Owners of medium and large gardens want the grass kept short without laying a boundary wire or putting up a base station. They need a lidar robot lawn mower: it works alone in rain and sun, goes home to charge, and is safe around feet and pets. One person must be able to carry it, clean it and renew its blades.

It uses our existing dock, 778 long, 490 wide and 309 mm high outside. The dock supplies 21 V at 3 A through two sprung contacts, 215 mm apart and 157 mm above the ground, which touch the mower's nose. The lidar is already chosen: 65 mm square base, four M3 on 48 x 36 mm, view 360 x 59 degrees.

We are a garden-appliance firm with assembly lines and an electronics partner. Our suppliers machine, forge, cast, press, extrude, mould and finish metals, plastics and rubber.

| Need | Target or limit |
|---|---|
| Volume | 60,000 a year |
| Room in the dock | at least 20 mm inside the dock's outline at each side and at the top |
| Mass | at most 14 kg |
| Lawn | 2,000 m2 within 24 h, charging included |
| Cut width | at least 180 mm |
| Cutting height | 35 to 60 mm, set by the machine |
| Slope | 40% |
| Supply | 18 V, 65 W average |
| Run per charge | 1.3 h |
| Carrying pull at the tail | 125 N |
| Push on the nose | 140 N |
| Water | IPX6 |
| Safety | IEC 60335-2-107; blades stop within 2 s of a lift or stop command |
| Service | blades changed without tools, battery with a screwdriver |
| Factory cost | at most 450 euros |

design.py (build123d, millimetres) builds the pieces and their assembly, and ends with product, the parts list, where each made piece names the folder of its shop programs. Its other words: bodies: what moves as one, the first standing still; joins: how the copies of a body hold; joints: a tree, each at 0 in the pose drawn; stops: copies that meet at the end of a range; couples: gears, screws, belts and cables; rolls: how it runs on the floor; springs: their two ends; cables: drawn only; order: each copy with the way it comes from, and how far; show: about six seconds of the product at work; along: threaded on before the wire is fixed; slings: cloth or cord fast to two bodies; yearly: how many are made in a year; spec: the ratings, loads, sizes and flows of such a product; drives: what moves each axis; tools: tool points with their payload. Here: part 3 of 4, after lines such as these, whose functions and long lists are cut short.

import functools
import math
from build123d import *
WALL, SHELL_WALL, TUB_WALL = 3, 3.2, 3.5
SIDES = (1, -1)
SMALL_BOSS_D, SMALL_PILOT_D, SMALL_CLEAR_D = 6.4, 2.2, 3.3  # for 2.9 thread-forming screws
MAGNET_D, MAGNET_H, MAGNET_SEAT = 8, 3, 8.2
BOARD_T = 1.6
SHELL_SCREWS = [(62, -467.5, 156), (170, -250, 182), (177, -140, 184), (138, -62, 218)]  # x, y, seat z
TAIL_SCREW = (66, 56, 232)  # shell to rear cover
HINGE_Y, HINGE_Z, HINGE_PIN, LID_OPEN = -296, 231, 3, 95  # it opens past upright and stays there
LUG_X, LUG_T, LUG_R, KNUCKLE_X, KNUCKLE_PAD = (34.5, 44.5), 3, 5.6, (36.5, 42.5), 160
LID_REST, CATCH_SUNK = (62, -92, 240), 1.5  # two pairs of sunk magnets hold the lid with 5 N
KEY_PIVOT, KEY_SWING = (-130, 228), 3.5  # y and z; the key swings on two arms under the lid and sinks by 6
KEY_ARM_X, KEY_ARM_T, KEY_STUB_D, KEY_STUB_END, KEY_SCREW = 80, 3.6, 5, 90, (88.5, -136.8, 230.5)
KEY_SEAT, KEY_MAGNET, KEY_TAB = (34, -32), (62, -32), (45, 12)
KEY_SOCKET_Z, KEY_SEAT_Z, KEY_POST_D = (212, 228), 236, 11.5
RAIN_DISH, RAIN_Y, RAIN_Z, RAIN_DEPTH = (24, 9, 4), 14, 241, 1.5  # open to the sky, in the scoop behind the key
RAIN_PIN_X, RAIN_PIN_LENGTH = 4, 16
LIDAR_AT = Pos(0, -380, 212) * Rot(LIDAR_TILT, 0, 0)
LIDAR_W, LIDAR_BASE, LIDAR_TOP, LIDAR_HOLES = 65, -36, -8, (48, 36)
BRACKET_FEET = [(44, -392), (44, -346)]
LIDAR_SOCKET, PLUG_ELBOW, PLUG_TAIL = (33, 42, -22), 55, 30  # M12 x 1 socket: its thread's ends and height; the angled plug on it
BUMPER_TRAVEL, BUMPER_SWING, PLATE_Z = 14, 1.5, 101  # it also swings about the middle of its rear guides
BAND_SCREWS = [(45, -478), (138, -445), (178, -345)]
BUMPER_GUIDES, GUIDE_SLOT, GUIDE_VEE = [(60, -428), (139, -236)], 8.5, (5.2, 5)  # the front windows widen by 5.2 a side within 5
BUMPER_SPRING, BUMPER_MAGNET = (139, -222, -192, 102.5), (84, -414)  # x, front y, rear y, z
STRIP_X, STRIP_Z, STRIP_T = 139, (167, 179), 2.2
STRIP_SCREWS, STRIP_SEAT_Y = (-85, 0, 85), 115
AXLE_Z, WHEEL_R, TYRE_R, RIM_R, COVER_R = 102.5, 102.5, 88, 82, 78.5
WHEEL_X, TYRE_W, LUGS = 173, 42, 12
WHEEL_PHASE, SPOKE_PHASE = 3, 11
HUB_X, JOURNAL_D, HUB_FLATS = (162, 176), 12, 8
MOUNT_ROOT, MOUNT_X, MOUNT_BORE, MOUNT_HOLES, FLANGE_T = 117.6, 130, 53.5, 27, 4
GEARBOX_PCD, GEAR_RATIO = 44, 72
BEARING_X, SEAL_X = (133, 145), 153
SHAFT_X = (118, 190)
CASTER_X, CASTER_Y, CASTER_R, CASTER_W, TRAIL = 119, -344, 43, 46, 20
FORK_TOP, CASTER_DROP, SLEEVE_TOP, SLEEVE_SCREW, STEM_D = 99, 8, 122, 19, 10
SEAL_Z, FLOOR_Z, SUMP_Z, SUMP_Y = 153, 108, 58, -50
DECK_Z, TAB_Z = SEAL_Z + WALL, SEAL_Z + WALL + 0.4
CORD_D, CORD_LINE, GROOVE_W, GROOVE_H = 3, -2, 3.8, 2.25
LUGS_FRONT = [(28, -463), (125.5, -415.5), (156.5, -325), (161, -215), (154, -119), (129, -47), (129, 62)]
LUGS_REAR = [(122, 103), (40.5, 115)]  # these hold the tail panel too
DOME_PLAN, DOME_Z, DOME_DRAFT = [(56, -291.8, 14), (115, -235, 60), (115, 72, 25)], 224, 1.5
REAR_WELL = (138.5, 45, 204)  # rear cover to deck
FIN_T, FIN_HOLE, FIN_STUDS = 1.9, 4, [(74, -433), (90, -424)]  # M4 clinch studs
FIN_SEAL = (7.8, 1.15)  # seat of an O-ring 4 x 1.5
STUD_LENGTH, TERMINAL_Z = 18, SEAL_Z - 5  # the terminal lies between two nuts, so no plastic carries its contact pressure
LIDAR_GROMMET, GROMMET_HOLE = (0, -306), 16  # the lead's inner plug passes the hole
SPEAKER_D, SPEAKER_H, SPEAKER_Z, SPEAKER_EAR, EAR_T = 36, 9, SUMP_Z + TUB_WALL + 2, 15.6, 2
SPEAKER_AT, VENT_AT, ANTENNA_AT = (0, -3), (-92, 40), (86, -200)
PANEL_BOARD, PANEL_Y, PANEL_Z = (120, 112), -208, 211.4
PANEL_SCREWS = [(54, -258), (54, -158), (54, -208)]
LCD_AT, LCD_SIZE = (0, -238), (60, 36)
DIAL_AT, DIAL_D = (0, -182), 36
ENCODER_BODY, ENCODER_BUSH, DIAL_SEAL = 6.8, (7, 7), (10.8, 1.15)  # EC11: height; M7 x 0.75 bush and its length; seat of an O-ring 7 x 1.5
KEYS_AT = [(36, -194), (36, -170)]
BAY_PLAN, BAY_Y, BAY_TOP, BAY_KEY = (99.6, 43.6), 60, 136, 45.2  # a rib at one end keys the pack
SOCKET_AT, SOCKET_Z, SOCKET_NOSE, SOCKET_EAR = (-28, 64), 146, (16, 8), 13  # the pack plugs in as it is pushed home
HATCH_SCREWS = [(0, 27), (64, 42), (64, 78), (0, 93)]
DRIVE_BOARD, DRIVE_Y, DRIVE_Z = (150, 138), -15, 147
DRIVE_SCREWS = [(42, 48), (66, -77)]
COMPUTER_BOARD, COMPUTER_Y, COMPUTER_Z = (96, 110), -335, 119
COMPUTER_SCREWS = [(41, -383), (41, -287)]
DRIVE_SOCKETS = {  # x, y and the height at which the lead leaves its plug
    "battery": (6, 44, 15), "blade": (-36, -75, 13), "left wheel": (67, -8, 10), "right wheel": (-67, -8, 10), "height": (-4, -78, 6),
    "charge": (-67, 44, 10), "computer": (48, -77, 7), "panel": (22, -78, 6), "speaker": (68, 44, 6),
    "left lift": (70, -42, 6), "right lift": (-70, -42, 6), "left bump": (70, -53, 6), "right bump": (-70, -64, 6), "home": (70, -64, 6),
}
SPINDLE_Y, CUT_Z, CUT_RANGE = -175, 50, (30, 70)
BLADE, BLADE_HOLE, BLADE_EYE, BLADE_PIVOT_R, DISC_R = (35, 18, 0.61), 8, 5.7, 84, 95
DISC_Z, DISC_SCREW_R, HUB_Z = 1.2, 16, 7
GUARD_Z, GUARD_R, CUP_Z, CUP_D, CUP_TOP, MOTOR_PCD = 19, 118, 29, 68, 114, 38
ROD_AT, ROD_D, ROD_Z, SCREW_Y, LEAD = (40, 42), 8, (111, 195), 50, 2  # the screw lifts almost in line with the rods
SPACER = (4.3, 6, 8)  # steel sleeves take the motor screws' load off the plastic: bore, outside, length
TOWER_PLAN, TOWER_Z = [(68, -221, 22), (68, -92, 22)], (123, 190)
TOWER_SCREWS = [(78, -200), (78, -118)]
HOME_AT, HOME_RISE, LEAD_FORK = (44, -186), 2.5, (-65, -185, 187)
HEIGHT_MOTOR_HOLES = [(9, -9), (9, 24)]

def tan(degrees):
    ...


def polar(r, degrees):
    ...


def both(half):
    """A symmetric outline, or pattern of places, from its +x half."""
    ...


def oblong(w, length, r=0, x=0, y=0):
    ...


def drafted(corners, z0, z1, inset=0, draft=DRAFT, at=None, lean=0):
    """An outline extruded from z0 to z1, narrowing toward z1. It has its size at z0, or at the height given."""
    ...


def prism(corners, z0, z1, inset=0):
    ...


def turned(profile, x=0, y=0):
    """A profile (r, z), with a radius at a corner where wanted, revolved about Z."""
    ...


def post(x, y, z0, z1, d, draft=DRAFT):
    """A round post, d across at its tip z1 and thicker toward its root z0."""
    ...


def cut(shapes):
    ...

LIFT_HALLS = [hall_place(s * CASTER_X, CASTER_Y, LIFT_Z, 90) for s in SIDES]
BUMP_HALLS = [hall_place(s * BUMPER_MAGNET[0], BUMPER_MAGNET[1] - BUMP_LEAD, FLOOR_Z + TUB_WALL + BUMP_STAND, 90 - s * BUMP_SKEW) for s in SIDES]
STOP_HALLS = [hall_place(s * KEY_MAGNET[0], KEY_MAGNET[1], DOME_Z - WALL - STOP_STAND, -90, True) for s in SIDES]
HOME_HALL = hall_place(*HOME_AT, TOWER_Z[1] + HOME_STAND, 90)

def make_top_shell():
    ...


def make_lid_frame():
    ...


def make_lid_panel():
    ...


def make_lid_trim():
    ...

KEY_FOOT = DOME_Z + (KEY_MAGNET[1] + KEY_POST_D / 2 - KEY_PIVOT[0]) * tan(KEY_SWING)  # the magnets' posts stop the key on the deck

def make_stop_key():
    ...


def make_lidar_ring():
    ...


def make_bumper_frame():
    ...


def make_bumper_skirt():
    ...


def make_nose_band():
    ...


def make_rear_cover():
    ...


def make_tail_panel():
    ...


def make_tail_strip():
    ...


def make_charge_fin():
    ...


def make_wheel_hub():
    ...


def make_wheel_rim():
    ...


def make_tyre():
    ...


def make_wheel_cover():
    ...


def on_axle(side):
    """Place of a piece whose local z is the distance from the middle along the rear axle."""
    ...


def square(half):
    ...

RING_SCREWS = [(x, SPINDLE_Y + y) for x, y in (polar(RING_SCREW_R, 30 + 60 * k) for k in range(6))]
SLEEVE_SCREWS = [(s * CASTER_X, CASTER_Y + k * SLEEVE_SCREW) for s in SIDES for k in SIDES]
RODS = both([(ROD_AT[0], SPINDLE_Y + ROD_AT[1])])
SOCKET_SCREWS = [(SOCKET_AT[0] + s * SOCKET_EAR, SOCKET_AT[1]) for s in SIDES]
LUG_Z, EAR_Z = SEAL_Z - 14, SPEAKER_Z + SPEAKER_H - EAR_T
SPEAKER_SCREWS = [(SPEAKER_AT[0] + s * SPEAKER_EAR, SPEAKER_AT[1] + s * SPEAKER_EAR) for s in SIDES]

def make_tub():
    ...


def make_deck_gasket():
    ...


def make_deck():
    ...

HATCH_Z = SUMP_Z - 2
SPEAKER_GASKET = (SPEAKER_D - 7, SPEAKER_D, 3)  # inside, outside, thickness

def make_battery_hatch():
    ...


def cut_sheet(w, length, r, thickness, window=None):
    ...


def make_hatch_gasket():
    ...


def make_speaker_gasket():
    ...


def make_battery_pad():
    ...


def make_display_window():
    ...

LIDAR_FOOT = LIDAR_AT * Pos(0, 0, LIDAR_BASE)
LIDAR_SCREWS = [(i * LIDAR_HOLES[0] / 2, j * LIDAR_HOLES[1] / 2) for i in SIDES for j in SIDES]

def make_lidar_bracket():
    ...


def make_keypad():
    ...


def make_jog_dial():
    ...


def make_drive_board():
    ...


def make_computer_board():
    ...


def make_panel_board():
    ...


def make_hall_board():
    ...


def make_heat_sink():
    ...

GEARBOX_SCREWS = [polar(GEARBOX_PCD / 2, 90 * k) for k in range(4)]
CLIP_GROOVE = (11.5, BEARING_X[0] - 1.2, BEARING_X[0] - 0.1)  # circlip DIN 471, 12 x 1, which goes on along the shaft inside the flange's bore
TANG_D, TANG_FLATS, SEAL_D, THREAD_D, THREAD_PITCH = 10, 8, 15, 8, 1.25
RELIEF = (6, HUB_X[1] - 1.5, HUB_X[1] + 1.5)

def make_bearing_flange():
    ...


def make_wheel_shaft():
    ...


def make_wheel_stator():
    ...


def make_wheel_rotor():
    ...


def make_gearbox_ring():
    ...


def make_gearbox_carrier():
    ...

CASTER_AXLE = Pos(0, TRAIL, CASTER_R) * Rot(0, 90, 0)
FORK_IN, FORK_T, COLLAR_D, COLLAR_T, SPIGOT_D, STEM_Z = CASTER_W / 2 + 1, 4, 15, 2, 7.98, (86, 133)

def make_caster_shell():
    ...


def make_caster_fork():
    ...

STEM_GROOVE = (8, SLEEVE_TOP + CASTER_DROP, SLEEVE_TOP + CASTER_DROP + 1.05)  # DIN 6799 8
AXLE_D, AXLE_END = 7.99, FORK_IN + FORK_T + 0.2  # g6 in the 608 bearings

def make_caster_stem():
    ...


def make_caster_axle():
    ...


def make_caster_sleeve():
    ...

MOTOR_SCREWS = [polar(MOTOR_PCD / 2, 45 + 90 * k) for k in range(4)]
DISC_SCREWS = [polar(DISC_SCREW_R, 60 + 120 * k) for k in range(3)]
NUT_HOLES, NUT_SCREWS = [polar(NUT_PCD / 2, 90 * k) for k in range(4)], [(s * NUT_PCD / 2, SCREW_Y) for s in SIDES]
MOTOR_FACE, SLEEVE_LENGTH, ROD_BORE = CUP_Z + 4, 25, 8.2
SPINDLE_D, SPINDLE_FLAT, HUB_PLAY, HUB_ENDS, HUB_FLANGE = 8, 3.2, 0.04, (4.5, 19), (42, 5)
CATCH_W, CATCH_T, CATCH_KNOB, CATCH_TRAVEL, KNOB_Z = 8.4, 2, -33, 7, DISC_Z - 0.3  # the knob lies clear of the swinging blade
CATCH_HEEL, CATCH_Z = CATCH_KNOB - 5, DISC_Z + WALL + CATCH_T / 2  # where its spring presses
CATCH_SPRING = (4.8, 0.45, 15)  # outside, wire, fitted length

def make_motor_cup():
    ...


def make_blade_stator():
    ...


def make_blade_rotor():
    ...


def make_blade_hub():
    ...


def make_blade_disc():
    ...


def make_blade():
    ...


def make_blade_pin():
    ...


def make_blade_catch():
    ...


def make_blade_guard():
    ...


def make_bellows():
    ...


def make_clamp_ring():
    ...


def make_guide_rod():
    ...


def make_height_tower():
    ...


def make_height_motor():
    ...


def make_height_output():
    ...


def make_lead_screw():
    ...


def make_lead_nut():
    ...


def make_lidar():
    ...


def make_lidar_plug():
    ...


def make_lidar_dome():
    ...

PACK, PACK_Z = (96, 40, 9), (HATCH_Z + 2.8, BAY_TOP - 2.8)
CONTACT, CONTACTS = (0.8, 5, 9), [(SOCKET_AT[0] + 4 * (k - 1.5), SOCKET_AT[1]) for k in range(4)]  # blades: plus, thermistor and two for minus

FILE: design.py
def make_battery():
    low, top = PACK_Z
    slots = [oblong(CONTACT[0], CONTACT[1] + 1.6, 0, x, y - BAY_Y) for x, y in CONTACTS]
    with BuildPart() as pack:  # ten 18650 cells in a case; the protection board and sprung contacts lie in the 7 above them
        with BuildSketch(Plane.XY.offset(low)):
            RectangleRounded(*PACK)
            with Locations((-PACK[0] / 2, 0)):
                Rectangle(PACK[0] - 2 * BAY_KEY + 3, 4.6, mode=Mode.SUBTRACT)
        extrude(amount=top - low)
        cut([prism(slot, top - 7, top + 1) for slot in slots])
        cut([drafted(slot, top, top - 1.5, -1.4, 42) for slot in slots])  # lead-ins, wider than the pack's play in the bay
    return pack.part


def make_battery_socket():
    with BuildPart() as socket:  # z = 0 is its flange's seat
        add([prism(oblong(*SOCKET_NOSE, 1), BAY_TOP - SOCKET_Z, 7), prism(oblong(2 * SOCKET_EAR + 8, 10, 4), 0, 2)])
        cut([post(s * SOCKET_EAR, 0, -1, 3, SMALL_CLEAR_D, 0) for s in SIDES])
    return socket.part


def block(w, length, h, r=1):
    return cut_sheet(w, length, r, h)


def ring(inner, outer, height):
    with BuildPart() as part:
        with BuildSketch():
            Circle(outer / 2)
            if inner:
                Circle(inner / 2, mode=Mode.SUBTRACT)
        extrude(amount=height)
    return part.part


def dowel(d, length):
    with BuildPart() as pin:
        Cylinder(d / 2, length, align=(Align.CENTER, Align.CENTER, Align.MIN))
        chamfer(pin.edges().filter_by(GeomType.CIRCLE), d / 10)
    return pin.part


def make_inner_ring(d, outside, width):
    return ring(d, d + 0.32 * (outside - d), width)


def make_outer_ring(d, outside, width):
    with BuildPart() as race:  # with balls and seals
        add(ring(d + 0.72 * (outside - d), outside, width))
        chamfer(race.edges().filter_by(GeomType.CIRCLE).group_by(SortBy.RADIUS)[-1], 0.3)
        add(Pos(0, 0, 0.4) * ring(d + 0.36 * (outside - d), outside - 1, width - 0.8))
    return race.part


def make_speaker():
    with BuildPart() as speaker:
        add(ring(0, SPEAKER_D, SPEAKER_H))
        with BuildSketch(Plane.XY.offset(SPEAKER_H)):
            SlotCenterPoint((0, 0), (SPEAKER_EAR, SPEAKER_EAR), 7)
            with Locations(*[(s * SPEAKER_EAR, s * SPEAKER_EAR) for s in SIDES]):
                Circle(SMALL_CLEAR_D / 2, mode=Mode.SUBTRACT)
        extrude(amount=-EAR_T)
    return speaker.part


def make_encoder():
    with BuildPart() as encoder:
        add([prism(oblong(12, 13, 1), 0, ENCODER_BODY), post(0, 0, 6, ENCODER_BODY + ENCODER_BUSH[1], ENCODER_BUSH[0], 0)])
        cut(post(0, 0, 15, 3, 6.06, 0))
    return encoder.part


def make_encoder_shaft():
    with BuildPart() as shaft:
        add(post(0, 0, 3.1, 20, 6, 0))
    return shaft.part


def make_grommet():
    r = GROMMET_HOLE / 2 + 0.5
    with BuildPart() as grommet:
        add(turned([(2.2, -5), (r - 0.7, -5), (r + 0.8, -WALL), (r, -WALL), (r, 0), (r + 2, 0), (r + 2, 2), (2.2, 2)]))
    return grommet.part


def make_ring_terminal():
    with BuildPart() as terminal:
        with BuildSketch():
            Circle(4)
            with Locations((0, 7)):
                Rectangle(4, 12)
            Circle(2.15, mode=Mode.SUBTRACT)
        extrude(amount=0.8)
    return terminal.part


def make_screw(d, length, head_d, head_h, point=0.12):
    """Pan head screw; the origin is under its head."""
    with BuildPart() as screw:
        add(turned([(0, -length), (d * (0.1 if point > 0.5 else 0.38), -length), (d / 2, point * d - length), (d / 2, 0), (head_d / 2, 0), (head_d / 2, head_h * 0.55), (head_d / 3, head_h), (0, head_h)]))
        cut([prism(oblong(*size), head_h * 0.4, head_h + 1) for size in ((head_d / 2, d / 5), (d / 5, head_d / 2))])
    return screw.part


def tapping(d, length):
    return make_screw(d, length, round(1.9 * d, 1), round(0.83 * d, 2), 0.8)


def pan_head(d, length):
    return make_screw(d, length, *{3: (5.6, 2.4), 4: (8, 3.1)}[d])


def make_nut(d, flats, height, collar=0):
    with BuildPart() as nut:
        with BuildSketch():
            RegularPolygon(flats / 2, 6, major_radius=False)
        extrude(amount=height)
        if collar:
            add(post(0, 0, height, height + collar, flats - 1, 0))
        cut(post(0, 0, -1, height + collar + 1, d, 0))
    return nut.part


def make_e_clip(groove, outside, thickness):
    with BuildPart() as clip:
        with BuildSketch():
            Circle(outside / 2)
            Circle(groove / 2, mode=Mode.SUBTRACT)
            Polygon((0, -0.42 * groove), (outside, -0.42 * groove), (outside, 0.42 * groove), (0, 0.42 * groove), align=None, mode=Mode.SUBTRACT)
        extrude(amount=thickness)
    return clip.part


def make_circlip(groove, thickness, back, lug, eye):
    with BuildPart() as clip:
        with BuildSketch():
            with Locations((-back / 4, 0)):
                Circle(groove / 2 + 0.75 * back)
            with Locations(*[polar((groove + lug) / 2, s * 18) for s in SIDES]):
                RectangleRounded(lug, lug, 1.2)
                Circle(eye / 2, mode=Mode.SUBTRACT)
            Circle(groove / 2, mode=Mode.SUBTRACT)
            Rectangle(groove, eye, align=(Align.MIN, Align.CENTER), mode=Mode.SUBTRACT)
        extrude(amount=thickness)
    return clip.part


def make_o_ring(inside, cord):
    with BuildPart() as o_ring:
        Torus((inside + cord) / 2, cord / 2)
    return o_ring.part


# ---------------------------------------------------------------- places

FLIP = Rot(180, 0, 0)
CUTTER = Pos(0, SPINDLE_Y, CUT_Z)
CASTERS = [Pos(s * CASTER_X, CASTER_Y) for s in SIDES]
AXLES = [on_axle(s) for s in SIDES]
WHEELS = [axle * Rot(0, 0, WHEEL_PHASE) for axle in AXLES]
BLADES = [CUTTER * Rot(0, 0, 120 * k) * Pos(BLADE_PIVOT_R, 0) for k in range(3)]
HALLS = LIFT_HALLS + BUMP_HALLS + [HOME_HALL] + STOP_HALLS

HEIGHT_DRIVE = Pos(0, SPINDLE_Y + SCREW_Y, TOWER_Z[1])
PANEL_TOP = PANEL_Z + BOARD_T
MODULE_AT, MODULE_SIZE = (0, COMPUTER_Y - 14, COMPUTER_Z + BOARD_T), (45, 45, 3.2)
STRIP_Z_MID = sum(STRIP_Z) / 2
KEY_SPRING = (7.4, 0.6, KEY_SEAT_Z - KEY_SOCKET_Z[0])  # outside, wire, fitted length
NOSE_SPRING = (8, 0.8, BUMPER_SPRING[2] - BUMPER_SPRING[1])


def make_key_spring():
    return ring(KEY_SPRING[0] - 2 * KEY_SPRING[1], KEY_SPRING[0], KEY_SPRING[2])


def make_bumper_spring():
    return ring(NOSE_SPRING[0] - 2 * NOSE_SPRING[1], NOSE_SPRING[0], NOSE_SPRING[2])


def make_catch_spring():
    return ring(CATCH_SPRING[0] - 2 * CATCH_SPRING[1], CATCH_SPRING[0], CATCH_SPRING[2])


def copies(piece, places):
    return [place * piece for place in places]


def from_above(points, z=None):
    return [Pos(p[0], p[1], p[2] if z is None else z) for p in points]


def from_below(points, z=None):
    return [place * FLIP for place in from_above(points, z)]


def within(frames, places):
    return [frame * place for frame in frames for place in places]


if __name__ == "__main__":
    long_screw, screw, short_screw = tapping(3.9, 16), tapping(3.9, 13), tapping(3.9, 9.5)
    small_screw, m3 = tapping(2.9, 9.5), pan_head(3, 8)
    magnet, wide_washer = ring(0, MAGNET_D, MAGNET_H), ring(4.3, 12, 1)
    caster_bearings = within(CASTERS, [CASTER_AXLE * turn * Pos(0, 0, CASTER_W / 2 - 7) for turn in (Pos(), FLIP)])
    wheel_bearings = within(AXLES, [Pos(0, 0, z) for z in BEARING_X])
    assembly = Compound(children=[
        Location() * make_tub(),  # Tub-1
        Location((0, 0, SEAL_Z - GROOVE_H + CORD_D / 2)) * make_deck_gasket(),  # Deck gasket-1
        Location() * make_deck(),  # Deck-1
        *copies(screw, from_above(both(LUGS_FRONT), DECK_Z)),  # Deck screw
        Location() * make_top_shell(),  # Top shell-1
        *copies(screw, from_below([(x, y, z - WALL) for x, y, z in both(SHELL_SCREWS + [REAR_WELL])])),  # Shell screw
        Location() * make_rear_cover(),  # Rear cover-1
        *copies(screw, from_below(both([TAIL_SCREW]), TAIL_SCREW[2] - WALL)),  # Rear cover screw
        Location() * make_tail_panel(),  # Tail panel-1
        *copies(long_screw, from_above(both(LUGS_REAR), TAB_Z + WALL)),  # Tail screw
        Location() * make_tail_strip(),  # Tail strip-1
        *copies(small_screw, [Pos(x, STRIP_SEAT_Y - 2.4, STRIP_Z_MID) * Rot(90, 0, 0) for x in STRIP_SCREWS]),  # Strip screw
        Location() * make_lid_frame(),  # Lid frame-1
        Location() * make_lid_panel(),  # Lid panel-1
        Location() * make_lid_trim(),  # Lid trim-1
        *copies(dowel(HINGE_PIN, 14), [Pos(s * (LUG_X[1] + LUG_T / 2), HINGE_Y, HINGE_Z) * Rot(0, -s * 90, 0) for s in SIDES]),  # Hinge pin
        *copies(magnet, from_above(both([LID_REST]), LID_REST[2] + CATCH_SUNK)),  # Lid magnet
        *copies(magnet, from_below(both([LID_REST]), LID_REST[2] - CATCH_SUNK)),  # Catch magnet
        Location() * make_stop_key(),  # Stop key-1
        *copies(make_key_spring(), from_above(both([KEY_SEAT]), KEY_SOCKET_Z[0])),  # Key spring
        *copies(magnet, from_above(both([KEY_MAGNET]), KEY_FOOT)),  # Key magnet
        *copies(wide_washer, from_above(both([KEY_SCREW]))),  # Key washer
        *copies(short_screw, from_above(both([KEY_SCREW]), KEY_SCREW[2] + 1)),  # Key screw
        LIDAR_AT * make_lidar(),  # Lidar-1
        LIDAR_AT * make_lidar_dome(),  # Lidar dome-1
        LIDAR_AT * make_lidar_plug(),  # Lidar plug-1
        LIDAR_AT * make_lidar_ring(),  # Lidar ring-1
        Location() * make_lidar_bracket(),  # Lidar bracket-1
        *copies(m3, within([LIDAR_FOOT], from_below(LIDAR_SCREWS, -WALL))),  # Lidar screw
        *copies(screw, from_above(both(BRACKET_FEET), DECK_Z + WALL)),  # Bracket screw
        Location((*LIDAR_GROMMET, DECK_Z)) * make_grommet(),  # Grommet-1
        *copies(make_charge_fin(), [Pos(0, 0, DECK_Z), Pos(0, 0, DECK_Z + FIN_T) * Rot(0, 180, 0)]),  # Charge fin
        *copies(ring(0, FIN_HOLE, STUD_LENGTH), from_below(both(FIN_STUDS), DECK_Z + FIN_T)),  # Fin stud
        *copies(make_o_ring(4, 1.5), from_above(both(FIN_STUDS), DECK_Z - FIN_SEAL[1] / 2)),  # Fin seal
        *copies(wide_washer, from_below(both(FIN_STUDS), SEAL_Z)),  # Fin washer
        *copies(make_nut(4, 7, 3.2), from_below(both(FIN_STUDS[:1]), SEAL_Z - 1)),  # Terminal nut
        *copies(make_ring_terminal(), [Pos(s * FIN_STUDS[0][0], FIN_STUDS[0][1], TERMINAL_Z) * Rot(0, 0, s * 90) for s in SIDES]),  # Ring terminal
        *copies(make_nut(4, 7, 3.2, 1.8), from_below(both([(*FIN_STUDS[0], TERMINAL_Z), (*FIN_STUDS[1], SEAL_Z - 1)]))),  # Fin nut
        *copies(dowel(3, RAIN_PIN_LENGTH), from_below(both([(RAIN_PIN_X, RAIN_Y)]), RAIN_Z)),  # Rain electrode
        Location((*SPEAKER_AT, SPEAKER_Z)) * make_speaker(),  # Speaker-1
        Location((*SPEAKER_AT, SPEAKER_Z - SPEAKER_GASKET[2])) * make_speaker_gasket(),  # Speaker gasket-1
        *copies(small_screw, from_above(SPEAKER_SCREWS, EAR_Z + EAR_T)),  # Speaker screw
        Location((*VENT_AT, DOME_Z)) * ring(0, 12, 0.5),  # Vent membrane-1
        Location((*ANTENNA_AT, DOME_Z - WALL - 0.5)) * block(14, 46, 0.5),  # Antenna-1
        Location((0, PANEL_Y, PANEL_Z)) * make_panel_board(),  # Panel board-1
        *copies(small_screw, from_below(both(PANEL_SCREWS), PANEL_Z)),  # Panel screw
        Location((*LCD_AT, PANEL_TOP)) * block(LCD_SIZE[0] + 6, LCD_SIZE[1] + 6, 7.4),  # Display-1
        Location((*LCD_AT, DOME_Z)) * make_display_window(),  # Display window-1
        *copies(make_keypad(), from_above(both([(KEYS_AT[0][0], sum(k[1] for k in KEYS_AT) / 2)]), DOME_Z - WALL)),  # Keypad
        Location((*DIAL_AT, PANEL_TOP)) * make_encoder(),  # Encoder-1
        Location((*DIAL_AT, PANEL_TOP)) * make_encoder_shaft(),  # Encoder shaft-1
        Location((*DIAL_AT, PANEL_TOP + ENCODER_BODY + DIAL_SEAL[1] / 2)) * make_o_ring(7, 1.5),  # Dial seal-1
        Location((*DIAL_AT, DOME_Z)) * make_nut(ENCODER_BUSH[0], 10, 2),  # Dial nut-1
        Location((*DIAL_AT, DOME_Z)) * make_jog_dial(),  # Jog dial-1
        Location((0, DRIVE_Y, DRIVE_Z)) * make_drive_board(),  # Drive board-1
        Location((0, COMPUTER_Y, COMPUTER_Z)) * make_computer_board(),  # Computer board-1
        *copies(small_screw, from_above(both(DRIVE_SCREWS), DRIVE_Z + BOARD_T) + from_above(both(COMPUTER_SCREWS), COMPUTER_Z + BOARD_T)),  # Board screw
        Location(MODULE_AT) * block(*MODULE_SIZE),  # Computing module-1
        Location(MODULE_AT) * Pos(0, 0, MODULE_SIZE[2]) * make_heat_sink(),  # Heat sink-1
        *copies(make_hall_board(), HALLS),  # Hall board
        *copies(small_screw, within(HALLS, [Pos(0, 0, BOARD_T)])),  # Hall screw
        Location((0, BAY_Y, 0)) * make_battery(),  # Battery-1
        Location((*SOCKET_AT, SOCKET_Z)) * make_battery_socket(),  # Battery socket-1
        *copies(block(*CONTACT, 0.2), from_below(CONTACTS, BAY_TOP)),  # Battery contact
        *copies(small_screw, from_above(SOCKET_SCREWS, SOCKET_Z + 2)),  # Socket screw
        *copies(make_battery_pad(), [Pos(0, BAY_Y, HATCH_Z), Pos(0, BAY_Y - 9, PACK_Z[1] - 0.6)]),  # Battery pad
        Location((0, BAY_Y, HATCH_Z)) * make_hatch_gasket(),  # Hatch gasket-1
        Location() * make_battery_hatch(),  # Battery hatch-1
        *copies(screw, from_below(both(HATCH_SCREWS), HATCH_Z - WALL)),  # Hatch screw
        Location() * make_bumper_frame(),  # Bumper frame-1
        Location() * make_bumper_skirt(),  # Bumper skirt-1
        Location() * make_nose_band(),  # Nose band-1
        *copies(long_screw, from_below(both(BAND_SCREWS), PLATE_Z)),  # Band screw
        *copies(magnet, from_below(both([BUMPER_MAGNET]), FLOOR_Z - 1)),  # Bumper magnet
        *copies(make_bumper_spring(), [Pos(s * BUMPER_SPRING[0], BUMPER_SPRING[1], BUMPER_SPRING[3]) * Rot(-90, 0, 0) for s in SIDES]),  # Bumper spring
        *copies(ring(4.3, 25, 1), from_below(both(BUMPER_GUIDES[:1]), PLATE_Z - 0.3)),  # Nose washer
        *copies(wide_washer, from_below(both(BUMPER_GUIDES[1:]), PLATE_Z - 0.3)),  # Guide washer
        *copies(short_screw, from_below(both(BUMPER_GUIDES), PLATE_Z - 1.3)),  # Guide screw
        *copies(make_bearing_flange(), AXLES),  # Bearing flange
        *copies(make_o_ring(55, 2), within(AXLES, [Pos(0, 0, MOUNT_X + 0.75)])),  # Flange seal
        *copies(screw, within(AXLES, from_above(square(MOUNT_HOLES), MOUNT_X + FLANGE_T))),  # Flange screw
        *copies(make_outer_ring(12, 28, 8), wheel_bearings),  # Wheel bearing outer
        *copies(make_inner_ring(12, 28, 8), wheel_bearings),  # Wheel bearing inner
        *copies(ring(SEAL_D, 28.2, 7), within(AXLES, [Pos(0, 0, SEAL_X + 0.5)])),  # Lip seal
        *copies(make_wheel_stator(), AXLES),  # Wheel stator
        *copies(make_wheel_rotor(), AXLES),  # Wheel rotor
        *copies(make_gearbox_ring(), AXLES),  # Gearbox ring
        *copies(make_gearbox_carrier(), WHEELS),  # Gearbox carrier
        *copies(ring(3.1, 7.5, 1), within(AXLES, from_above(GEARBOX_SCREWS, MOUNT_X + FLANGE_T))),  # Sealing washer
        *copies(pan_head(3, 10), within(AXLES, from_above(GEARBOX_SCREWS, MOUNT_X + FLANGE_T + 1))),  # Gearbox screw
        *copies(make_wheel_shaft(), WHEELS),  # Wheel shaft
        *copies(make_circlip(CLIP_GROOVE[0], 1, 1.8, 3.3, 1.7), within(WHEELS, [Pos(0, 0, CLIP_GROOVE[1])])),  # Shaft clip
        *copies(make_wheel_hub(), WHEELS),  # Wheel hub
        *copies(make_wheel_rim(), WHEELS),  # Wheel rim
        *copies(make_tyre(), WHEELS),  # Tyre
        *copies(ring(8.4, 24, 2), within(WHEELS, [Pos(0, 0, HUB_X[1])])),  # Wheel washer
        *copies(make_nut(THREAD_D, 13, 6.8, 2.4), within(WHEELS, [Pos(0, 0, HUB_X[1] + 2)])),  # Wheel nut
        *copies(make_wheel_cover(), WHEELS),  # Wheel cover
        *copies(make_caster_sleeve(), CASTERS),  # Caster sleeve
        *copies(screw, from_below(SLEEVE_SCREWS, FLOOR_Z - WALL)),  # Sleeve screw
        *copies(make_caster_stem(), CASTERS),  # Caster stem
        *copies(make_e_clip(8, 16, 1), within(CASTERS, [Pos(0, 0, STEM_GROOVE[1])])),  # Stem clip
        *copies(magnet, within(CASTERS, [Pos(0, 0, STEM_Z[1])])),  # Stem magnet
        *copies(make_caster_fork(), CASTERS),  # Caster fork
        *copies(make_caster_axle(), within(CASTERS, [CASTER_AXLE])),  # Caster axle
        *copies(make_e_clip(7, 14, 0.9), within(CASTERS, [CASTER_AXLE * Pos(0, 0, AXLE_END)])),  # Axle clip
        *copies(ring(8.1, 12, 1), within(caster_bearings, [Pos(0, 0, 7)])),  # Axle shim
        *copies(make_outer_ring(8, 22, 7), caster_bearings),  # Caster bearing outer
        *copies(make_inner_ring(8, 22, 7), caster_bearings),  # Caster bearing inner
        *copies(make_caster_shell(), within(CASTERS, [CASTER_AXLE, CASTER_AXLE * Rot(0, 180, 0)])),  # Caster shell
        *copies(make_guide_rod(), from_above(RODS, ROD_Z[0])),  # Guide rod
        Location() * make_height_tower(),  # Height tower-1
        *copies(screw, from_above(both(TOWER_SCREWS), TOWER_Z[0] + WALL)),  # Tower screw
        HEIGHT_DRIVE * make_height_motor(),  # Height motor-1
        HEIGHT_DRIVE * make_height_output(),  # Height output-1
        *copies(m3, within([HEIGHT_DRIVE], from_below(both(HEIGHT_MOTOR_HOLES), -WALL))),  # Height motor screw
        Location((0, SPINDLE_Y + SCREW_Y, 0)) * make_lead_screw(),  # Lead screw-1
        CUTTER * Pos(0, SCREW_Y, CUP_TOP - WALL) * make_lead_nut(),  # Lead nut-1
        *copies(pan_head(3, 6), within([CUTTER], from_above(NUT_SCREWS, CUP_TOP))),  # Nut screw
        CUTTER * make_motor_cup(),  # Motor cup-1
        Location((*HOME_AT, CUT_Z + CUP_TOP + HOME_RISE - MAGNET_H)) * magnet,  # Home magnet-1
        CUTTER * make_blade_stator(),  # Blade stator-1
        CUTTER * make_blade_rotor(),  # Blade rotor-1
        CUTTER * Pos(0, 0, MOTOR_FACE - 0.78) * make_o_ring(48, 2),  # Motor seal-1
        CUTTER * make_bellows(),  # Bellows-1
        Location((0, SPINDLE_Y, FLOOR_Z)) * make_clamp_ring(),  # Clamp ring-1
        *copies(screw, from_below(RING_SCREWS, FLOOR_Z - 4)),  # Ring screw
        CUTTER * make_blade_guard(),  # Blade guard-1
        *copies(ring(*SPACER), within([CUTTER], from_below(MOTOR_SCREWS, MOTOR_FACE))),  # Motor spacer
        *copies(wide_washer, within([CUTTER], from_below(MOTOR_SCREWS, MOTOR_FACE - SPACER[2]))),  # Motor washer
        *copies(pan_head(4, 16), within([CUTTER], from_below(MOTOR_SCREWS, MOTOR_FACE - SPACER[2] - 1))),  # Motor screw
        CUTTER * make_blade_hub(),  # Blade hub-1
        CUTTER * Pos(0, 0, HUB_ENDS[0]) * FLIP * wide_washer,  # Hub washer-1
        CUTTER * Pos(0, 0, HUB_ENDS[0] - 1) * FLIP * pan_head(4, 10),  # Hub screw-1
        CUTTER * make_blade_disc(),  # Blade disc-1
        *copies(pan_head(4, 8), within([CUTTER], from_below(DISC_SCREWS, HUB_Z - WALL))),  # Disc screw
        *copies(make_blade(), BLADES),  # Blade
        *copies(make_blade_pin(), BLADES),  # Blade pin
        *copies(make_blade_catch(), BLADES),  # Blade catch
        *copies(make_catch_spring(), within(BLADES, [Pos(CATCH_HEEL, 0, CATCH_Z) * Rot(0, -90, 0)])),  # Catch spring
        *copies(ring(3.2, 9, 0.8), within(BLADES, from_below([(CATCH_KNOB, 0)], KNOB_Z))),  # Catch washer
        *copies(small_screw, within(BLADES, from_below([(CATCH_KNOB, 0)], KNOB_Z - 0.8))),  # Catch screw
    ])


# ---------------------------------------------------------------- product

def made(name, material, finish, **more):
    return {name: {"folder": name.lower().replace(" ", "_"), "material": material, "finish": finish, **more}}


def bought(what, *names, **more):
    return {name: {"bought": what, **more} for name in names}


def tapped(d, points, z0, z1):
    return [{"male": False, "d": d, "pitch": {3: 0.5, 4: 0.7}[d], "from": [x, y, z0], "to": [x, y, z1]} for x, y in points]


def fine_thread(male, d, pitch, start, end):
    return [{"male": male, "d": d, "pitch": pitch, "from": start, "to": end}]


def some(name, *numbers):
    return [f"{name}-{n}" for n in numbers]


def every(name, count):
    return some(name, *range(1, count + 1))


def nth(n, *names):
    return [f"{name}-{n}" for name in names]


def spot(place, x, z):
    return list((place * Pos(x, 0, z)).position)


def pair(n, *names):
    return [f"{name}-{k}" for name in names for k in (2 * n - 1, 2 * n)]


GREY, DARK, BLACK = "#a4a7ad", "#3a3b3e plastic", "#1c1c1e plastic"
WHEEL_UNIT = "brushless motor 42 mm 18 V 30 W 4000 rpm with open-collector Hall sensors and planetary gearbox 72:1"
BLADE_UNIT = "brushless motor 57 mm 18 V 60 W 2400 rpm with open-collector Hall sensors and two sealed bearings"
HEIGHT_UNIT = "DC motor 370 18 V 3 W with open-collector pulse encoder and worm gearbox 100:1, 90 rpm"
LIDAR_UNIT = "3D lidar 360 x 59 degrees, 70 m, 9 to 27 V 6.5 W, Ethernet, IP67"
DIAL_UNIT = "rotary encoder EC11 with push switch and sealed, knurled shaft, 5 V"
SOCKET_UNIT = "blind-mate blade connector, 4 ways, 20 A, with lead"
LIDAR_THREAD = [[0, y, LIDAR_SOCKET[2]] for y in LIDAR_SOCKET[:2]]
STAINLESS = {"material": "stainless steel 304", "finish": "stainless steel"}
BEARING_STEEL = {"material": "bearing steel 100Cr6", "finish": "steel"}
PIECES = {
    **made("Tub", "PP-GF30", "#2c2d30 plastic"), **made("Deck", "PC-ABS", "#2c2d30 plastic"), **made("Deck gasket", "silicone", "white rubber"),
    **made("Top shell", "PC-ABS", GREY + " paint"), **made("Rear cover", "ASA", DARK), **made("Tail panel", "ASA", DARK), **made("Tail strip", "PC", "#a3202a plastic"),
    **made("Lid frame", "PC-ABS", BLACK), **made("Lid panel", "PC", "#28292c plastic"), **made("Lid trim", "ABS", "chrome"), **made("Stop key", "ASA", "#d9232f plastic"),
    **made("Key spring", "stainless steel 304", "stainless steel"), **made("Lidar ring", "ABS", "chrome"), **made("Lidar bracket", "aluminium A380", "aluminium"),
    **made("Charge fin", "brass C260", "nickel"), **made("Display window", "PC", "clear"), **made("Keypad", "silicone", "grey rubber"), **made("Jog dial", "ASA", DARK),
    **made("Panel board", "FR4", "green"), **made("Drive board", "FR4", "green"), **made("Computer board", "FR4", "green"), **made("Hall board", "FR4", "green"),
    **made("Heat sink", "aluminium 6063-T6", "aluminium"), **made("Battery pad", "foam", "black foam"), **made("Hatch gasket", "foam", "black foam"),
    **made("Speaker gasket", "foam", "black foam"), **made("Battery hatch", "PC-ABS", DARK), **made("Bumper frame", "PC-ABS", "#2c2d30 plastic"), **made("Bumper skirt", "ASA", GREY + " plastic"), **made("Nose band", "ASA", "#333437 plastic"),
    **made("Bumper spring", "stainless steel 304", "stainless steel"), **made("Bearing flange", "PBT-GF30", BLACK),
    **made("Wheel shaft", "stainless steel 303", "stainless steel", threads=[{"male": True, "d": THREAD_D, "pitch": THREAD_PITCH, "from": [0, 0, SHAFT_X[1]], "to": [0, 0, RELIEF[2]]}]),
    **made("Wheel hub", "sintered stainless steel", "stainless steel"), **made("Wheel rim", "PA6-GF30", BLACK), **made("Tyre", "rubber EPDM", "#252527 rubber"), **made("Wheel cover", "ASA", DARK),
    **made("Caster sleeve", "acetal (POM)", BLACK), **made("Caster stem", "stainless steel 304", "stainless steel"), **made("Caster axle", "stainless steel 304", "stainless steel"),
    **made("Caster fork", "PA6-GF30", BLACK), **made("Caster shell", "acetal (POM)", BLACK),
    **made("Height tower", "PA6-GF30", BLACK), **made("Motor cup", "PA6-GF30", BLACK), **made("Bellows", "rubber EPDM", "black rubber"), **made("Clamp ring", "PA6-GF30", BLACK),
    **made("Blade guard", "PP-GF30", DARK), **made("Blade hub", "aluminium A380", "aluminium", threads=tapped(4, DISC_SCREWS, HUB_Z, HUB_Z + HUB_FLANGE[1])),
    **made("Blade disc", "PA6-GF30", BLACK), **made("Blade", "stainless steel 420", "stainless steel"), **made("Blade pin", "stainless steel 304", "stainless steel"),
    **made("Blade catch", "zinc", "zinc"), **made("Catch spring", "stainless steel 304", "stainless steel"),
    **bought("TAPPING 3.9x16", "Tail screw", "Band screw", **STAINLESS),
    **bought("TAPPING 3.9x13", "Deck screw", "Shell screw", "Rear cover screw", "Hatch screw", "Flange screw", "Sleeve screw", "Tower screw", "Ring screw", "Bracket screw", **STAINLESS),
    **bought("TAPPING 3.9x9.5", "Guide screw", "Key screw", **STAINLESS),
    **bought("TAPPING 2.9x9.5", "Panel screw", "Board screw", "Strip screw", "Speaker screw", "Hall screw", "Socket screw", "Catch screw", **STAINLESS),
    **bought("ISO7045 M3x6", "Nut screw", **STAINLESS), **bought("ISO7045 M3x8", "Lidar screw", "Height motor screw", **STAINLESS), **bought("ISO7045 M3x10", "Gearbox screw", **STAINLESS),
    **bought("ISO7045 M4x8", "Disc screw", **STAINLESS), **bought("ISO7045 M4x10", "Hub screw", **STAINLESS), **bought("ISO7045 M4x16", "Motor screw", **STAINLESS),
    **bought(f"STUD M4x{STUD_LENGTH}", "Fin stud", **STAINLESS), **bought("ISO10511 M4", "Fin nut"), **bought("ISO4032 M4", "Terminal nut"), **bought("ISO7040 M8", "Wheel nut", **STAINLESS),
    **bought("panel nut M7 x 0.75, 10 across flats", "Dial nut", material="brass C360", finish="nickel", grams=0.8, threads=fine_thread(False, ENCODER_BUSH[0], 0.75, [0, 0, 0], [0, 0, 2])),
    **bought("wide washer ISO 7093, 3.2 x 9 x 0.8", "Catch washer", **STAINLESS, grams=0.35),
    **bought("wide washer ISO 7093, 4.3 x 12 x 1", "Guide washer", "Hub washer", "Key washer", "Fin washer", "Motor washer", **STAINLESS, grams=0.8),
    **bought("mudguard washer 4.3 x 25 x 1", "Nose washer", **STAINLESS, grams=3.8), **bought("steel spacer sleeve 4.3 x 6 x 8", "Motor spacer", **STAINLESS, grams=0.9),
    **bought("wide washer ISO 7093, 8.4 x 24 x 2", "Wheel washer", **STAINLESS, grams=6.3),
    **bought("bonded sealing washer for M3, 7.5 x 1", "Sealing washer", **STAINLESS, grams=0.25),
    **bought("shim ring DIN 988, 8 x 12 x 1", "Axle shim", **STAINLESS, grams=0.5),
    **bought("ground stainless guide rod 8 h6 x 84", "Guide rod", material="stainless steel 420", finish="stainless steel", grams=33),
    **bought("circlip for shafts DIN 471, 12 x 1", "Shaft clip", material="spring steel", finish="blackened steel", grams=0.5, flexible=True),
    **bought("DIN6799 8", "Stem clip", finish="stainless steel"), **bought("DIN6799 7", "Axle clip", finish="stainless steel"),
    **bought("centre-grooved pin ISO 8742, 3 x 14, 3.1 over its ridges", "Hinge pin", **STAINLESS, grams=0.8),
    **bought("stainless pin electrode 3 x 16 with crimped lead", "Rain electrode", **STAINLESS, grams=0.9),
    **bought(SOCKET_UNIT, "Battery socket", finish=BLACK, grams=4), **bought(SOCKET_UNIT, "Battery contact", material="phosphor bronze", finish="tin", grams=0.27),
    **bought("MAGNET 8x3", "Lid magnet", "Catch magnet", "Key magnet", "Bumper magnet", "Stem magnet", "Home magnet"),
    **bought("ORING 55x2", "Flange seal"), **bought("ORING 48x2", "Motor seal"), **bought("ORING 7x1.5", "Dial seal"), **bought("ORING 4x1.5", "Fin seal"),
    **bought("BEARING 6001-2RS", "Wheel bearing outer", **BEARING_STEEL, grams=15), **bought("BEARING 6001-2RS", "Wheel bearing inner", **BEARING_STEEL, grams=7),
    **bought("BEARING 608-2RS", "Caster bearing outer", **BEARING_STEEL, grams=8), **bought("BEARING 608-2RS", "Caster bearing inner", **BEARING_STEEL, grams=3.8),
    **bought("rotary shaft lip seal 15 x 28 x 7", "Lip seal", material="rubber NBR", finish="black rubber", grams=6),
    **bought("split sealing grommet for a 5 mm cable in a 16 mm hole", "Grommet", material="rubber EPDM", finish="black rubber", grams=2),
    **bought("crimp ring terminal M4 for 1 mm2", "Ring terminal", material="copper", finish="tin", grams=0.6),
    **bought("self-adhesive vent membrane 12 mm on a PET carrier", "Vent membrane", material="PET", finish="white plastic", grams=0.1),
    **bought("waterproof speaker 36 mm 8 ohm 2 W", "Speaker", finish=BLACK, grams=22),
    **bought("adhesive flexible antenna 2.4 GHz with coaxial lead", "Antenna", finish=BLACK, grams=2),
    **bought("LCD module 2.4 inch SPI 3.3 V", "Display", finish="#10161c plastic", grams=24),
    **bought("Linux computing module with Wi-Fi and Bluetooth, 5 V 4 W, solder-down", "Computing module", finish="nickel", grams=14),
    **bought("cased lithium-ion battery pack 18 V 5 Ah 5S2P with protection board and thermistor", "Battery", finish="#2a62c9 plastic", grams=520),
    **bought(LIDAR_UNIT, "Lidar", finish="#2b2c2f paint", material="aluminium A380", grams=235, threads=tapped(3, LIDAR_SCREWS, LIDAR_BASE, LIDAR_BASE + 6.5) + fine_thread(True, 12, 1, *LIDAR_THREAD[::-1])),
    **bought("angled M12 plug with coupling nut, IP67, moulded on its lead", "Lidar plug", material="PVC", finish=BLACK, grams=14, threads=fine_thread(False, 12, 1, *LIDAR_THREAD)),
    **bought(LIDAR_UNIT, "Lidar dome", finish="#16262e plastic", material="PC", grams=30),
    **bought(DIAL_UNIT, "Encoder", finish="zinc steel", grams=3, threads=fine_thread(True, ENCODER_BUSH[0], 0.75, [0, 0, ENCODER_BODY + ENCODER_BUSH[1]], [0, 0, ENCODER_BODY + 1.5])),
    **bought(DIAL_UNIT, "Encoder shaft", finish="aluminium", grams=1.5),
    **bought(WHEEL_UNIT, "Wheel stator", finish="zinc steel", grams=330), **bought(WHEEL_UNIT, "Wheel rotor", finish="steel", grams=95),
    **bought(WHEEL_UNIT, "Gearbox ring", finish="blackened steel", grams=200, threads=tapped(3, GEARBOX_SCREWS, MOUNT_X, MOUNT_X - 7)),
    **bought(WHEEL_UNIT, "Gearbox carrier", finish="steel", grams=150),
    **bought(BLADE_UNIT, "Blade stator", finish="zinc steel", grams=480, threads=tapped(4, MOTOR_SCREWS, MOTOR_FACE, MOTOR_FACE + 11)),
    **bought(BLADE_UNIT, "Blade rotor", finish="steel", grams=170, threads=tapped(4, [(0, 0)], HUB_ENDS[0] + 0.5, HUB_ENDS[0] + 12.5)),
    **bought(HEIGHT_UNIT, "Height motor", finish="zinc steel", grams=150, threads=tapped(3, both(HEIGHT_MOTOR_HOLES), 0, 6.5)),
    **bought(HEIGHT_UNIT, "Height output", finish="steel", grams=10),
    **bought("lead screw Tr8x2 with flanged nut", "Lead screw", finish="stainless steel", material="stainless steel 304", grams=27),
    **bought("lead screw Tr8x2 with flanged nut", "Lead nut", finish="brass", material="brass C360", grams=12, threads=tapped(3, NUT_HOLES, 0, -3.5)),
}

X, Y, Z = [1, 0, 0], [0, 1, 0], [0, 0, 1]
UP, DOWN = Z, [0, 0, -1]
HANDS = [("left", 1, 1), ("right", 2, -1)]  # name, copy number, side
LOWER, RAISE = (z - CUT_Z for z in CUT_RANGE)
BODIES = {
    "chassis": ["Tub-1"],
    "cutter": nth(1, "Motor cup", "Lead nut", "Home magnet", "Blade stator", "Motor seal", "Blade guard") + every("Nut screw", 2) + every("Motor screw", 4) + every("Motor spacer", 4) + every("Motor washer", 4),
    "lead screw": nth(1, "Lead screw", "Height output"),
    "disc": nth(1, "Blade rotor", "Blade hub", "Hub washer", "Hub screw", "Blade disc") + every("Disc screw", 3) + every("Blade pin", 3) + every("Catch spring", 3),
    **{f"catch {n}": nth(n, "Blade catch", "Catch washer", "Catch screw") for n in (1, 2, 3)},
    **{f"blade {n}": nth(n, "Blade") for n in (1, 2, 3)},
    "bumper": nth(1, "Bumper frame", "Bumper skirt", "Nose band") + every("Band screw", 6) + every("Bumper magnet", 2),
    "lid": nth(1, "Lid frame", "Lid panel", "Lid trim") + every("Lid magnet", 2),
    "stop key": ["Stop key-1"] + every("Key magnet", 2),
    "dial": nth(1, "Encoder shaft", "Jog dial"),
}
JOINTS = [
    {"name": "height", "type": "slide", "on": "chassis", "moves": "cutter", "at": [0, SPINDLE_Y, CUT_Z + CUP_TOP], "axis": Z, "range": [LOWER, RAISE]},
    {"name": "lead screw", "type": "hinge", "on": "chassis", "moves": "lead screw", "at": list(HEIGHT_DRIVE.position), "axis": Z},
    {"name": "spindle", "type": "hinge", "on": "cutter", "moves": "disc", "at": [0, SPINDLE_Y, CUT_Z + MOTOR_FACE], "axis": Z},
    *[{"name": f"blade {n}", "type": "hinge", "on": "disc", "moves": f"blade {n}", "at": list(place.position), "axis": Z, "holds_by": "load"} for n, place in enumerate(BLADES, 1)],
    *[{"name": f"catch {n}", "type": "slide", "on": "disc", "moves": f"catch {n}", "at": spot(place, CATCH_KNOB, CATCH_Z), "axis": list(-place.x_axis.direction), "range": [0, CATCH_TRAVEL]} for n, place in enumerate(BLADES, 1)],
    {"name": "bumper", "type": "turn-slide", "on": "chassis", "moves": "bumper", "at": [0, BUMPER_GUIDES[1][1], PLATE_Z], "axis": Y, "about": Z,
     "range": {"slide": [0, BUMPER_TRAVEL], "turn": [-BUMPER_SWING, BUMPER_SWING]}, "after": {"bumper.slide": BUMPER_TRAVEL / 2}},
    {"name": "lid", "type": "hinge", "on": "chassis", "moves": "lid", "at": [0, HINGE_Y, HINGE_Z], "axis": X, "range": [0, LID_OPEN], "holds_by": "hand"},  # magnets keep it shut and its weight keeps it open
    {"name": "stop key", "type": "hinge", "on": "chassis", "moves": "stop key", "at": [0, *KEY_PIVOT], "axis": [-1, 0, 0], "range": [0, KEY_SWING]},
    {"name": "dial", "type": "hinge", "on": "chassis", "moves": "dial", "at": [*DIAL_AT, DOME_Z], "axis": Z},
]
COUPLES = [{"follows": "lead screw", "drive": "height", "ratio": -360 / LEAD, "between": ["Lead screw-1", "Lead nut-1"], "unit": True}]

DRIVES = [
    {"joint": "height", "by": nth(1, "Height motor", "Height output"), "rated": 80, "peak": 160, "speed": 3},
    {"joint": "spindle", "by": nth(1, "Blade stator", "Blade rotor"), "rated": 0.24, "peak": 0.45, "speed": 13200},
]
JOINS = [
    ["Lid panel-1", "Lid frame-1", "glue"], ["Lid trim-1", "Lid frame-1", "glue"], ["Lidar ring-1", "Top shell-1", "glue"], ["Jog dial-1", "Encoder shaft-1", "press"],
    *[[part, "Deck-1", "glue"] for part in nth(1, "Vent membrane", "Antenna", "Display window") + every("Catch magnet", 2) + every("Rain electrode", 2)],
    *[[part, "Deck-1", "press"] for part in every("Hinge pin", 2)], ["Speaker gasket-1", "Speaker-1", "glue"],
    ["Display-1", "Panel board-1", "solder"], ["Encoder-1", "Panel board-1", "solder"], ["Computing module-1", "Computer board-1", "solder"], ["Heat sink-1", "Computing module-1", "glue"],
    ["Home magnet-1", "Motor cup-1", "glue"], *[[pad, "Battery-1", "glue"] for pad in every("Battery pad", 2)],
    *[[f"Fin stud-{k}", f"Charge fin-{1 + (k > 2)}", "press"] for k in (1, 2, 3, 4)],  # clinched
    # threadlocker
    ["Hub screw-1", "Blade rotor-1", "glue"],
    *[[screw_, f"{part}-1", "glue"] for name, count, part in (("Disc screw", 3, "Blade hub"), ("Motor screw", 4, "Blade stator"), ("Nut screw", 2, "Lead nut"),
                                                               ("Height motor screw", 4, "Height motor"), ("Lidar screw", 4, "Lidar")) for screw_ in every(name, count)],
    *[[f"Gearbox screw-{k}", f"Gearbox ring-{1 + (k > 4)}", "glue"] for k in range(1, 9)],
]
for hand, n, side in HANDS:
    BODIES[f"{hand} wheel"] = nth(n, "Wheel rim", "Wheel hub", "Tyre", "Wheel cover", "Wheel shaft", "Shaft clip", "Wheel washer", "Wheel nut", "Gearbox carrier") + pair(n, "Wheel bearing inner")
    BODIES[f"{hand} rotor"] = nth(n, "Wheel rotor")
    BODIES[f"{hand} fork"] = nth(n, "Caster fork", "Caster stem", "Stem clip", "Stem magnet", "Caster axle", "Axle clip") + pair(n, "Axle shim", "Caster bearing inner")
    BODIES[f"{hand} caster"] = pair(n, "Caster shell", "Caster bearing outer")
    JOINTS += [
        {"name": f"{hand} wheel", "type": "hinge", "on": "chassis", "moves": f"{hand} wheel", "at": [side * WHEEL_X, 0, AXLE_Z], "axis": X},
        {"name": f"{hand} rotor", "type": "hinge", "on": "chassis", "moves": f"{hand} rotor", "at": [side * 60, 0, AXLE_Z], "axis": X},
        {"name": f"{hand} swivel", "type": "turn-slide", "on": "chassis", "moves": f"{hand} fork", "at": [side * CASTER_X, CASTER_Y, FLOOR_Z], "axis": DOWN, "range": [0, CASTER_DROP], "holds_by": "load", "lifted": True},
        {"name": f"{hand} caster", "type": "hinge", "on": f"{hand} fork", "moves": f"{hand} caster", "at": [side * CASTER_X, CASTER_Y + TRAIL, CASTER_R], "axis": X},
    ]
    COUPLES += [{"follows": f"{hand} rotor", "drive": f"{hand} wheel", "ratio": GEAR_RATIO, "between": nth(n, "Wheel rotor", "Gearbox carrier"), "unit": True}]
    DRIVES += [{"joint": f"{hand} wheel", "by": nth(n, "Wheel stator", "Wheel rotor"), "rated": 3.6, "peak": 7, "speed": 330}]
    JOINS += [
        nth(n, "Wheel rim", "Wheel hub") + ["overmould"], nth(n, "Tyre", "Wheel rim") + ["overmould"], nth(n, "Wheel cover", "Wheel rim") + ["snap"], nth(n, "Lip seal", "Bearing flange") + ["press"],
        nth(n, "Caster fork", "Caster stem") + ["press"], nth(n, "Stem magnet", "Caster stem") + ["glue"], pair(n, "Caster shell") + ["weld"],
        [f"Lid magnet-{n}", "Lid frame-1", "glue"], [f"Key magnet-{n}", "Stop key-1", "glue"], [f"Bumper magnet-{n}", "Bumper frame-1", "glue"],
        *[[ring_, f"Bearing flange-{n}", "press"] for ring_ in pair(n, "Wheel bearing outer")],
        *[[a, b, "press"] for a, b in zip(pair(n, "Caster bearing outer"), pair(n, "Caster shell"))],
    ]


def put(parts, way=None, travel=60, **more):
    parts = [parts] if isinstance(parts, str) else parts
    return {"put": parts, **({"from": list(way), "travel": travel} if way else {}), **more}


def aside(name, steps, way, travel):
    """A sub-assembly that is built aside, then put in."""
    return [{"group": name, "steps": steps}, put("@" + name, way, travel)]


def cartridge(hand, n, side):
    out, inward = [side, 0, 0], [-side, 0, 0]
    near, far = (nth(k, "Wheel bearing outer", "Wheel bearing inner") for k in (2 * n - 1, 2 * n))
    return aside(f"{hand} drive", [
        put(f"Bearing flange-{n}"), put(near, inward, 20), put(far, out, 25), put(f"Lip seal-{n}", out, 15), put(f"Wheel shaft-{n}", out, 50),
        put(f"Shaft clip-{n}", inward, 20), put(nth(n, "Gearbox ring", "Gearbox carrier", "Wheel rotor", "Wheel stator"), inward, 25),
        *[put(some(name, *range(4 * n - 3, 4 * n + 1)), out, 40) for name in ("Sealing washer", "Gearbox screw")], put(f"Flange seal-{n}", inward, 110),
    ], out, 120) + [put(some("Flange screw", *range(4 * n - 3, 4 * n + 1)), out, 40)]


def caster(hand, n, side):
    left, right = (nth(k, "Caster bearing outer", "Caster bearing inner") for k in (2 * n - 1, 2 * n))
    shells, shims, back = pair(n, "Caster shell"), pair(n, "Axle shim"), [-1, 0, 0]
    wheel = aside(f"{hand} caster wheel", [put(shells[0]), put(shells[1], back, 20), put(left, X, 15), put(right, back, 15), put(shims[0], X, 10), put(shims[1], back, 10)], DOWN, 80)
    return (aside(f"{hand} stem", [put(f"Caster sleeve-{n}"), put(f"Caster stem-{n}", DOWN, 45), put(f"Stem clip-{n}", back, 15), put(f"Stem magnet-{n}", UP, 10)], DOWN, 60)
            + [put(pair(n, "Sleeve screw"), DOWN, 30)]
            + aside(f"{hand} fork", [put(f"Caster fork-{n}"), *wheel, put(f"Caster axle-{n}", back, 70), put(f"Axle clip-{n}", UP, 15)], DOWN, 60))


def blade_set(n):
    """The catch is held back while the pin goes in."""
    inward, catch = -BLADES[n - 1].x_axis.direction, BODIES[f"catch {n}"]
    return [*aside(f"catch {n}", [put(catch[0]), put(f"Catch spring-{n}", inward, 12)], UP, 15), put(catch[1], DOWN, 10), put(catch[2], DOWN, 20),
            put(f"Blade-{n}", DOWN, 10), put(f"Blade pin-{n}", DOWN, 20, aside=dict.fromkeys(catch, list(inward * CATCH_TRAVEL)))]


def hall(n, way):
    return [put(f"Hall board-{n}", way, 80), put(f"Hall screw-{n}", way, 80)]


LIDAR_UP = list(LIDAR_AT.z_axis.direction)
LIDAR_DOWN = [-v for v in LIDAR_UP]
ORDER = [
    put("Tub-1"), put(every("Guide rod", 2), UP), put(["Battery socket-1"] + every("Battery contact", 4), UP, 40), put(every("Socket screw", 2), UP, 30),
    *aside("speaker", [put("Speaker-1"), put("Speaker gasket-1", DOWN, 10)], UP, 100), put(every("Speaker screw", 2), UP, 100),
    *aside("cup", [put("Motor cup-1"), put("Home magnet-1", UP, 10), put("Motor seal-1", UP, 90), put(nth(1, "Lead nut", "Lead screw"), DOWN, 50), put(every("Nut screw", 2), UP, 20)], UP, 130),
    put(nth(1, "Blade stator", "Blade rotor"), UP, 150), put("Bellows-1", DOWN), put("Clamp ring-1", DOWN, 70), put(every("Ring screw", 6), DOWN, 70),
    put("Blade guard-1", DOWN, 40), *[put(every(name, 4), DOWN, 40) for name in ("Motor spacer", "Motor washer", "Motor screw")],
    *[step for hand in HANDS for step in cartridge(*hand) + caster(*hand)],
    put("Drive board-1", UP), put(every("Board screw", 4), UP),
    *aside("tower", [put("Height tower-1"), put(nth(1, "Height motor", "Height output"), UP, 30), put(every("Height motor screw", 4), DOWN, 80), *hall(5, UP)], UP, 100),
    put(every("Tower screw", 4), UP, 90),
    *[step for n in (1, 2, 3, 4) for step in hall(n, UP)],
    *aside("computer", [put("Computer board-1"), put("Computing module-1", UP, 10), put("Heat sink-1", UP, 10)], UP, 60), put(some("Board screw", 5, 6, 7, 8), UP),
    put("Deck gasket-1", UP, 90),
    *aside("deck", [
        put("Deck-1"), put(every("Keypad", 2) + ["Antenna-1"], DOWN, 90), put(nth(1, "Display window", "Vent membrane") + every("Catch magnet", 2) + every("Rain electrode", 2), UP, 30),
        *aside("panel", [put("Panel board-1"), put("Display-1", UP, 10), put(nth(1, "Encoder", "Encoder shaft"), UP, 10), put("Dial seal-1", UP, 25)], DOWN, 100),
        put(every("Panel screw", 6), DOWN, 90), put("Dial nut-1", UP, 20), put("Jog dial-1", UP, 20), *hall(6, DOWN), *hall(7, DOWN), put("Grommet-1", UP, 15),
        put(every("Fin seal", 4), UP, 20),
        *[step for hand, n, _ in HANDS for step in aside(f"{hand} fin", [put(f"Charge fin-{n}"), put(pair(n, "Fin stud"), UP, 20)], UP, 20)],
        *[put(every(name, count), DOWN, 20) for name, count in (("Fin washer", 4), ("Terminal nut", 2), ("Ring terminal", 2), ("Fin nut", 4))],
        *aside("lidar", [put("Lidar bracket-1"), put(nth(1, "Lidar", "Lidar dome"), LIDAR_UP, 20), put(every("Lidar screw", 4), LIDAR_DOWN, 45),
                         put("Lidar plug-1", LIDAR_AT.y_axis.direction, 15)], UP, 40), put(every("Bracket screw", 4), UP),
    ], UP, 110),
    put(every("Deck screw", 14), UP, 90),
    *aside("tail", [put("Tail panel-1"), put("Tail strip-1", Y, 25), put(every("Strip screw", 3), [0, -1, 0], 20)], Y, 60), put(every("Tail screw", 4), UP, 40),
    *[step for hand, n, side in HANDS for step in [
        *aside(f"{hand} wheel", [put(f"Wheel hub-{n}"), put(f"Wheel rim-{n}", [side, 0, 0], 25), put(f"Tyre-{n}", in_place="poured")], [side, 0, 0], 60),  # each is moulded round the one before
        put(f"Wheel washer-{n}", [side, 0, 0], 30), put(f"Wheel nut-{n}", [side, 0, 0], 30), put(f"Wheel cover-{n}", [side, 0, 0], 40)]],
    put(every("Key spring", 2), UP), *aside("key", [put("Stop key-1"), put(every("Key magnet", 2), DOWN, 20)], UP, 50),
    put(every("Key washer", 2), UP, 20), put(every("Key screw", 2), UP, 20),
    *aside("lid", [put("Lid frame-1"), put("Lid panel-1", UP, 10), put("Lid trim-1", Y, 10), put(every("Lid magnet", 2), DOWN, 25)], UP, 40),
    put("Hinge pin-1", X, 60), put("Hinge pin-2", [-1, 0, 0], 60),
    *aside("top", [put("Top shell-1"), put("Lidar ring-1", LIDAR_UP, 10), put("Rear cover-1", DOWN, 40), put(every("Rear cover screw", 2), DOWN, 30)], UP, 220),
    put(every("Shell screw", 10), DOWN, 170),
    *aside("bumper", [put("Bumper frame-1"), put(every("Bumper magnet", 2) + every("Bumper spring", 2), UP, 20), put("Bumper skirt-1", UP), put("Nose band-1", UP), put(every("Band screw", 6), DOWN)], DOWN, 160),
    put(every("Nose washer", 2) + every("Guide washer", 2), DOWN), put(every("Guide screw", 4), DOWN),
    *aside("battery", [put("Battery-1"), put("Battery pad-1", DOWN, 10), put("Battery pad-2", UP, 10)], DOWN, 90),
    *aside("hatch", [put("Battery hatch-1"), put("Hatch gasket-1", UP, 20)], DOWN, 30), put(every("Hatch screw", 6), DOWN, 30),
    put("Blade hub-1", DOWN, 30), put("Hub washer-1", DOWN, 20), put("Hub screw-1", DOWN, 20),
    *aside("disc", [put("Blade disc-1"), *[step for n in (1, 2, 3) for step in blade_set(n)]], DOWN, 30),
    put(every("Disc screw", 3), DOWN, 20),
]


def lead(d, finish, *corners, first="chassis"):
    """A cable along straight runs between corners, bent at 3.5 diameters."""
    points = [Vector(*c) for c in corners]
    ways = [(b - a).normalized() for a, b in zip(points, points[1:])]
    through = [(points[0], ways[0])]
    for p, a, b in zip(points[1:], ways, ways[1:]):
        reach = 3.5 * d * tan(a.get_angle(b) / 2)
        through += [(p - a * reach, a), (p + b * reach, b)]
    through.append((points[-1], ways[-1]))
    if first != "chassis":  # a free loop rises from the moving piece to the fork at the second corner
        through[:3] = [(points[0], Vector(Z)), (points[1], ways[1])]
    return {"d": d, "finish": finish + " rubber", "through": [["chassis" if k else first, [round(v, 1) for v in p], [round(v, 3) for v in way]] for k, (p, way) in enumerate(through)]}


def plug(name, z, sockets=DRIVE_SOCKETS, board=DRIVE_Z, shift=0):
    """The last two corners of a lead that comes down from height z into its socket."""
    x, y, height = sockets[name]
    return (x + shift, y, z), (x + shift, y, board + BOARD_T + height)


def wires(colours, *corners):
    """Single wires of 1.2 mm side by side."""
    return [lead(1.2, colour, *[Vector(*c) + Vector(1, 1, 0.8) * (k - (len(colours) - 1) / 2) for c in corners]) for k, colour in enumerate(colours)]


def hall_lead(place, *corners):
    return wires(("red", "yellow", "black"), *[(place * Pos(x, 0, BOARD_T + 2)).position for x in (15, 20)], *corners)
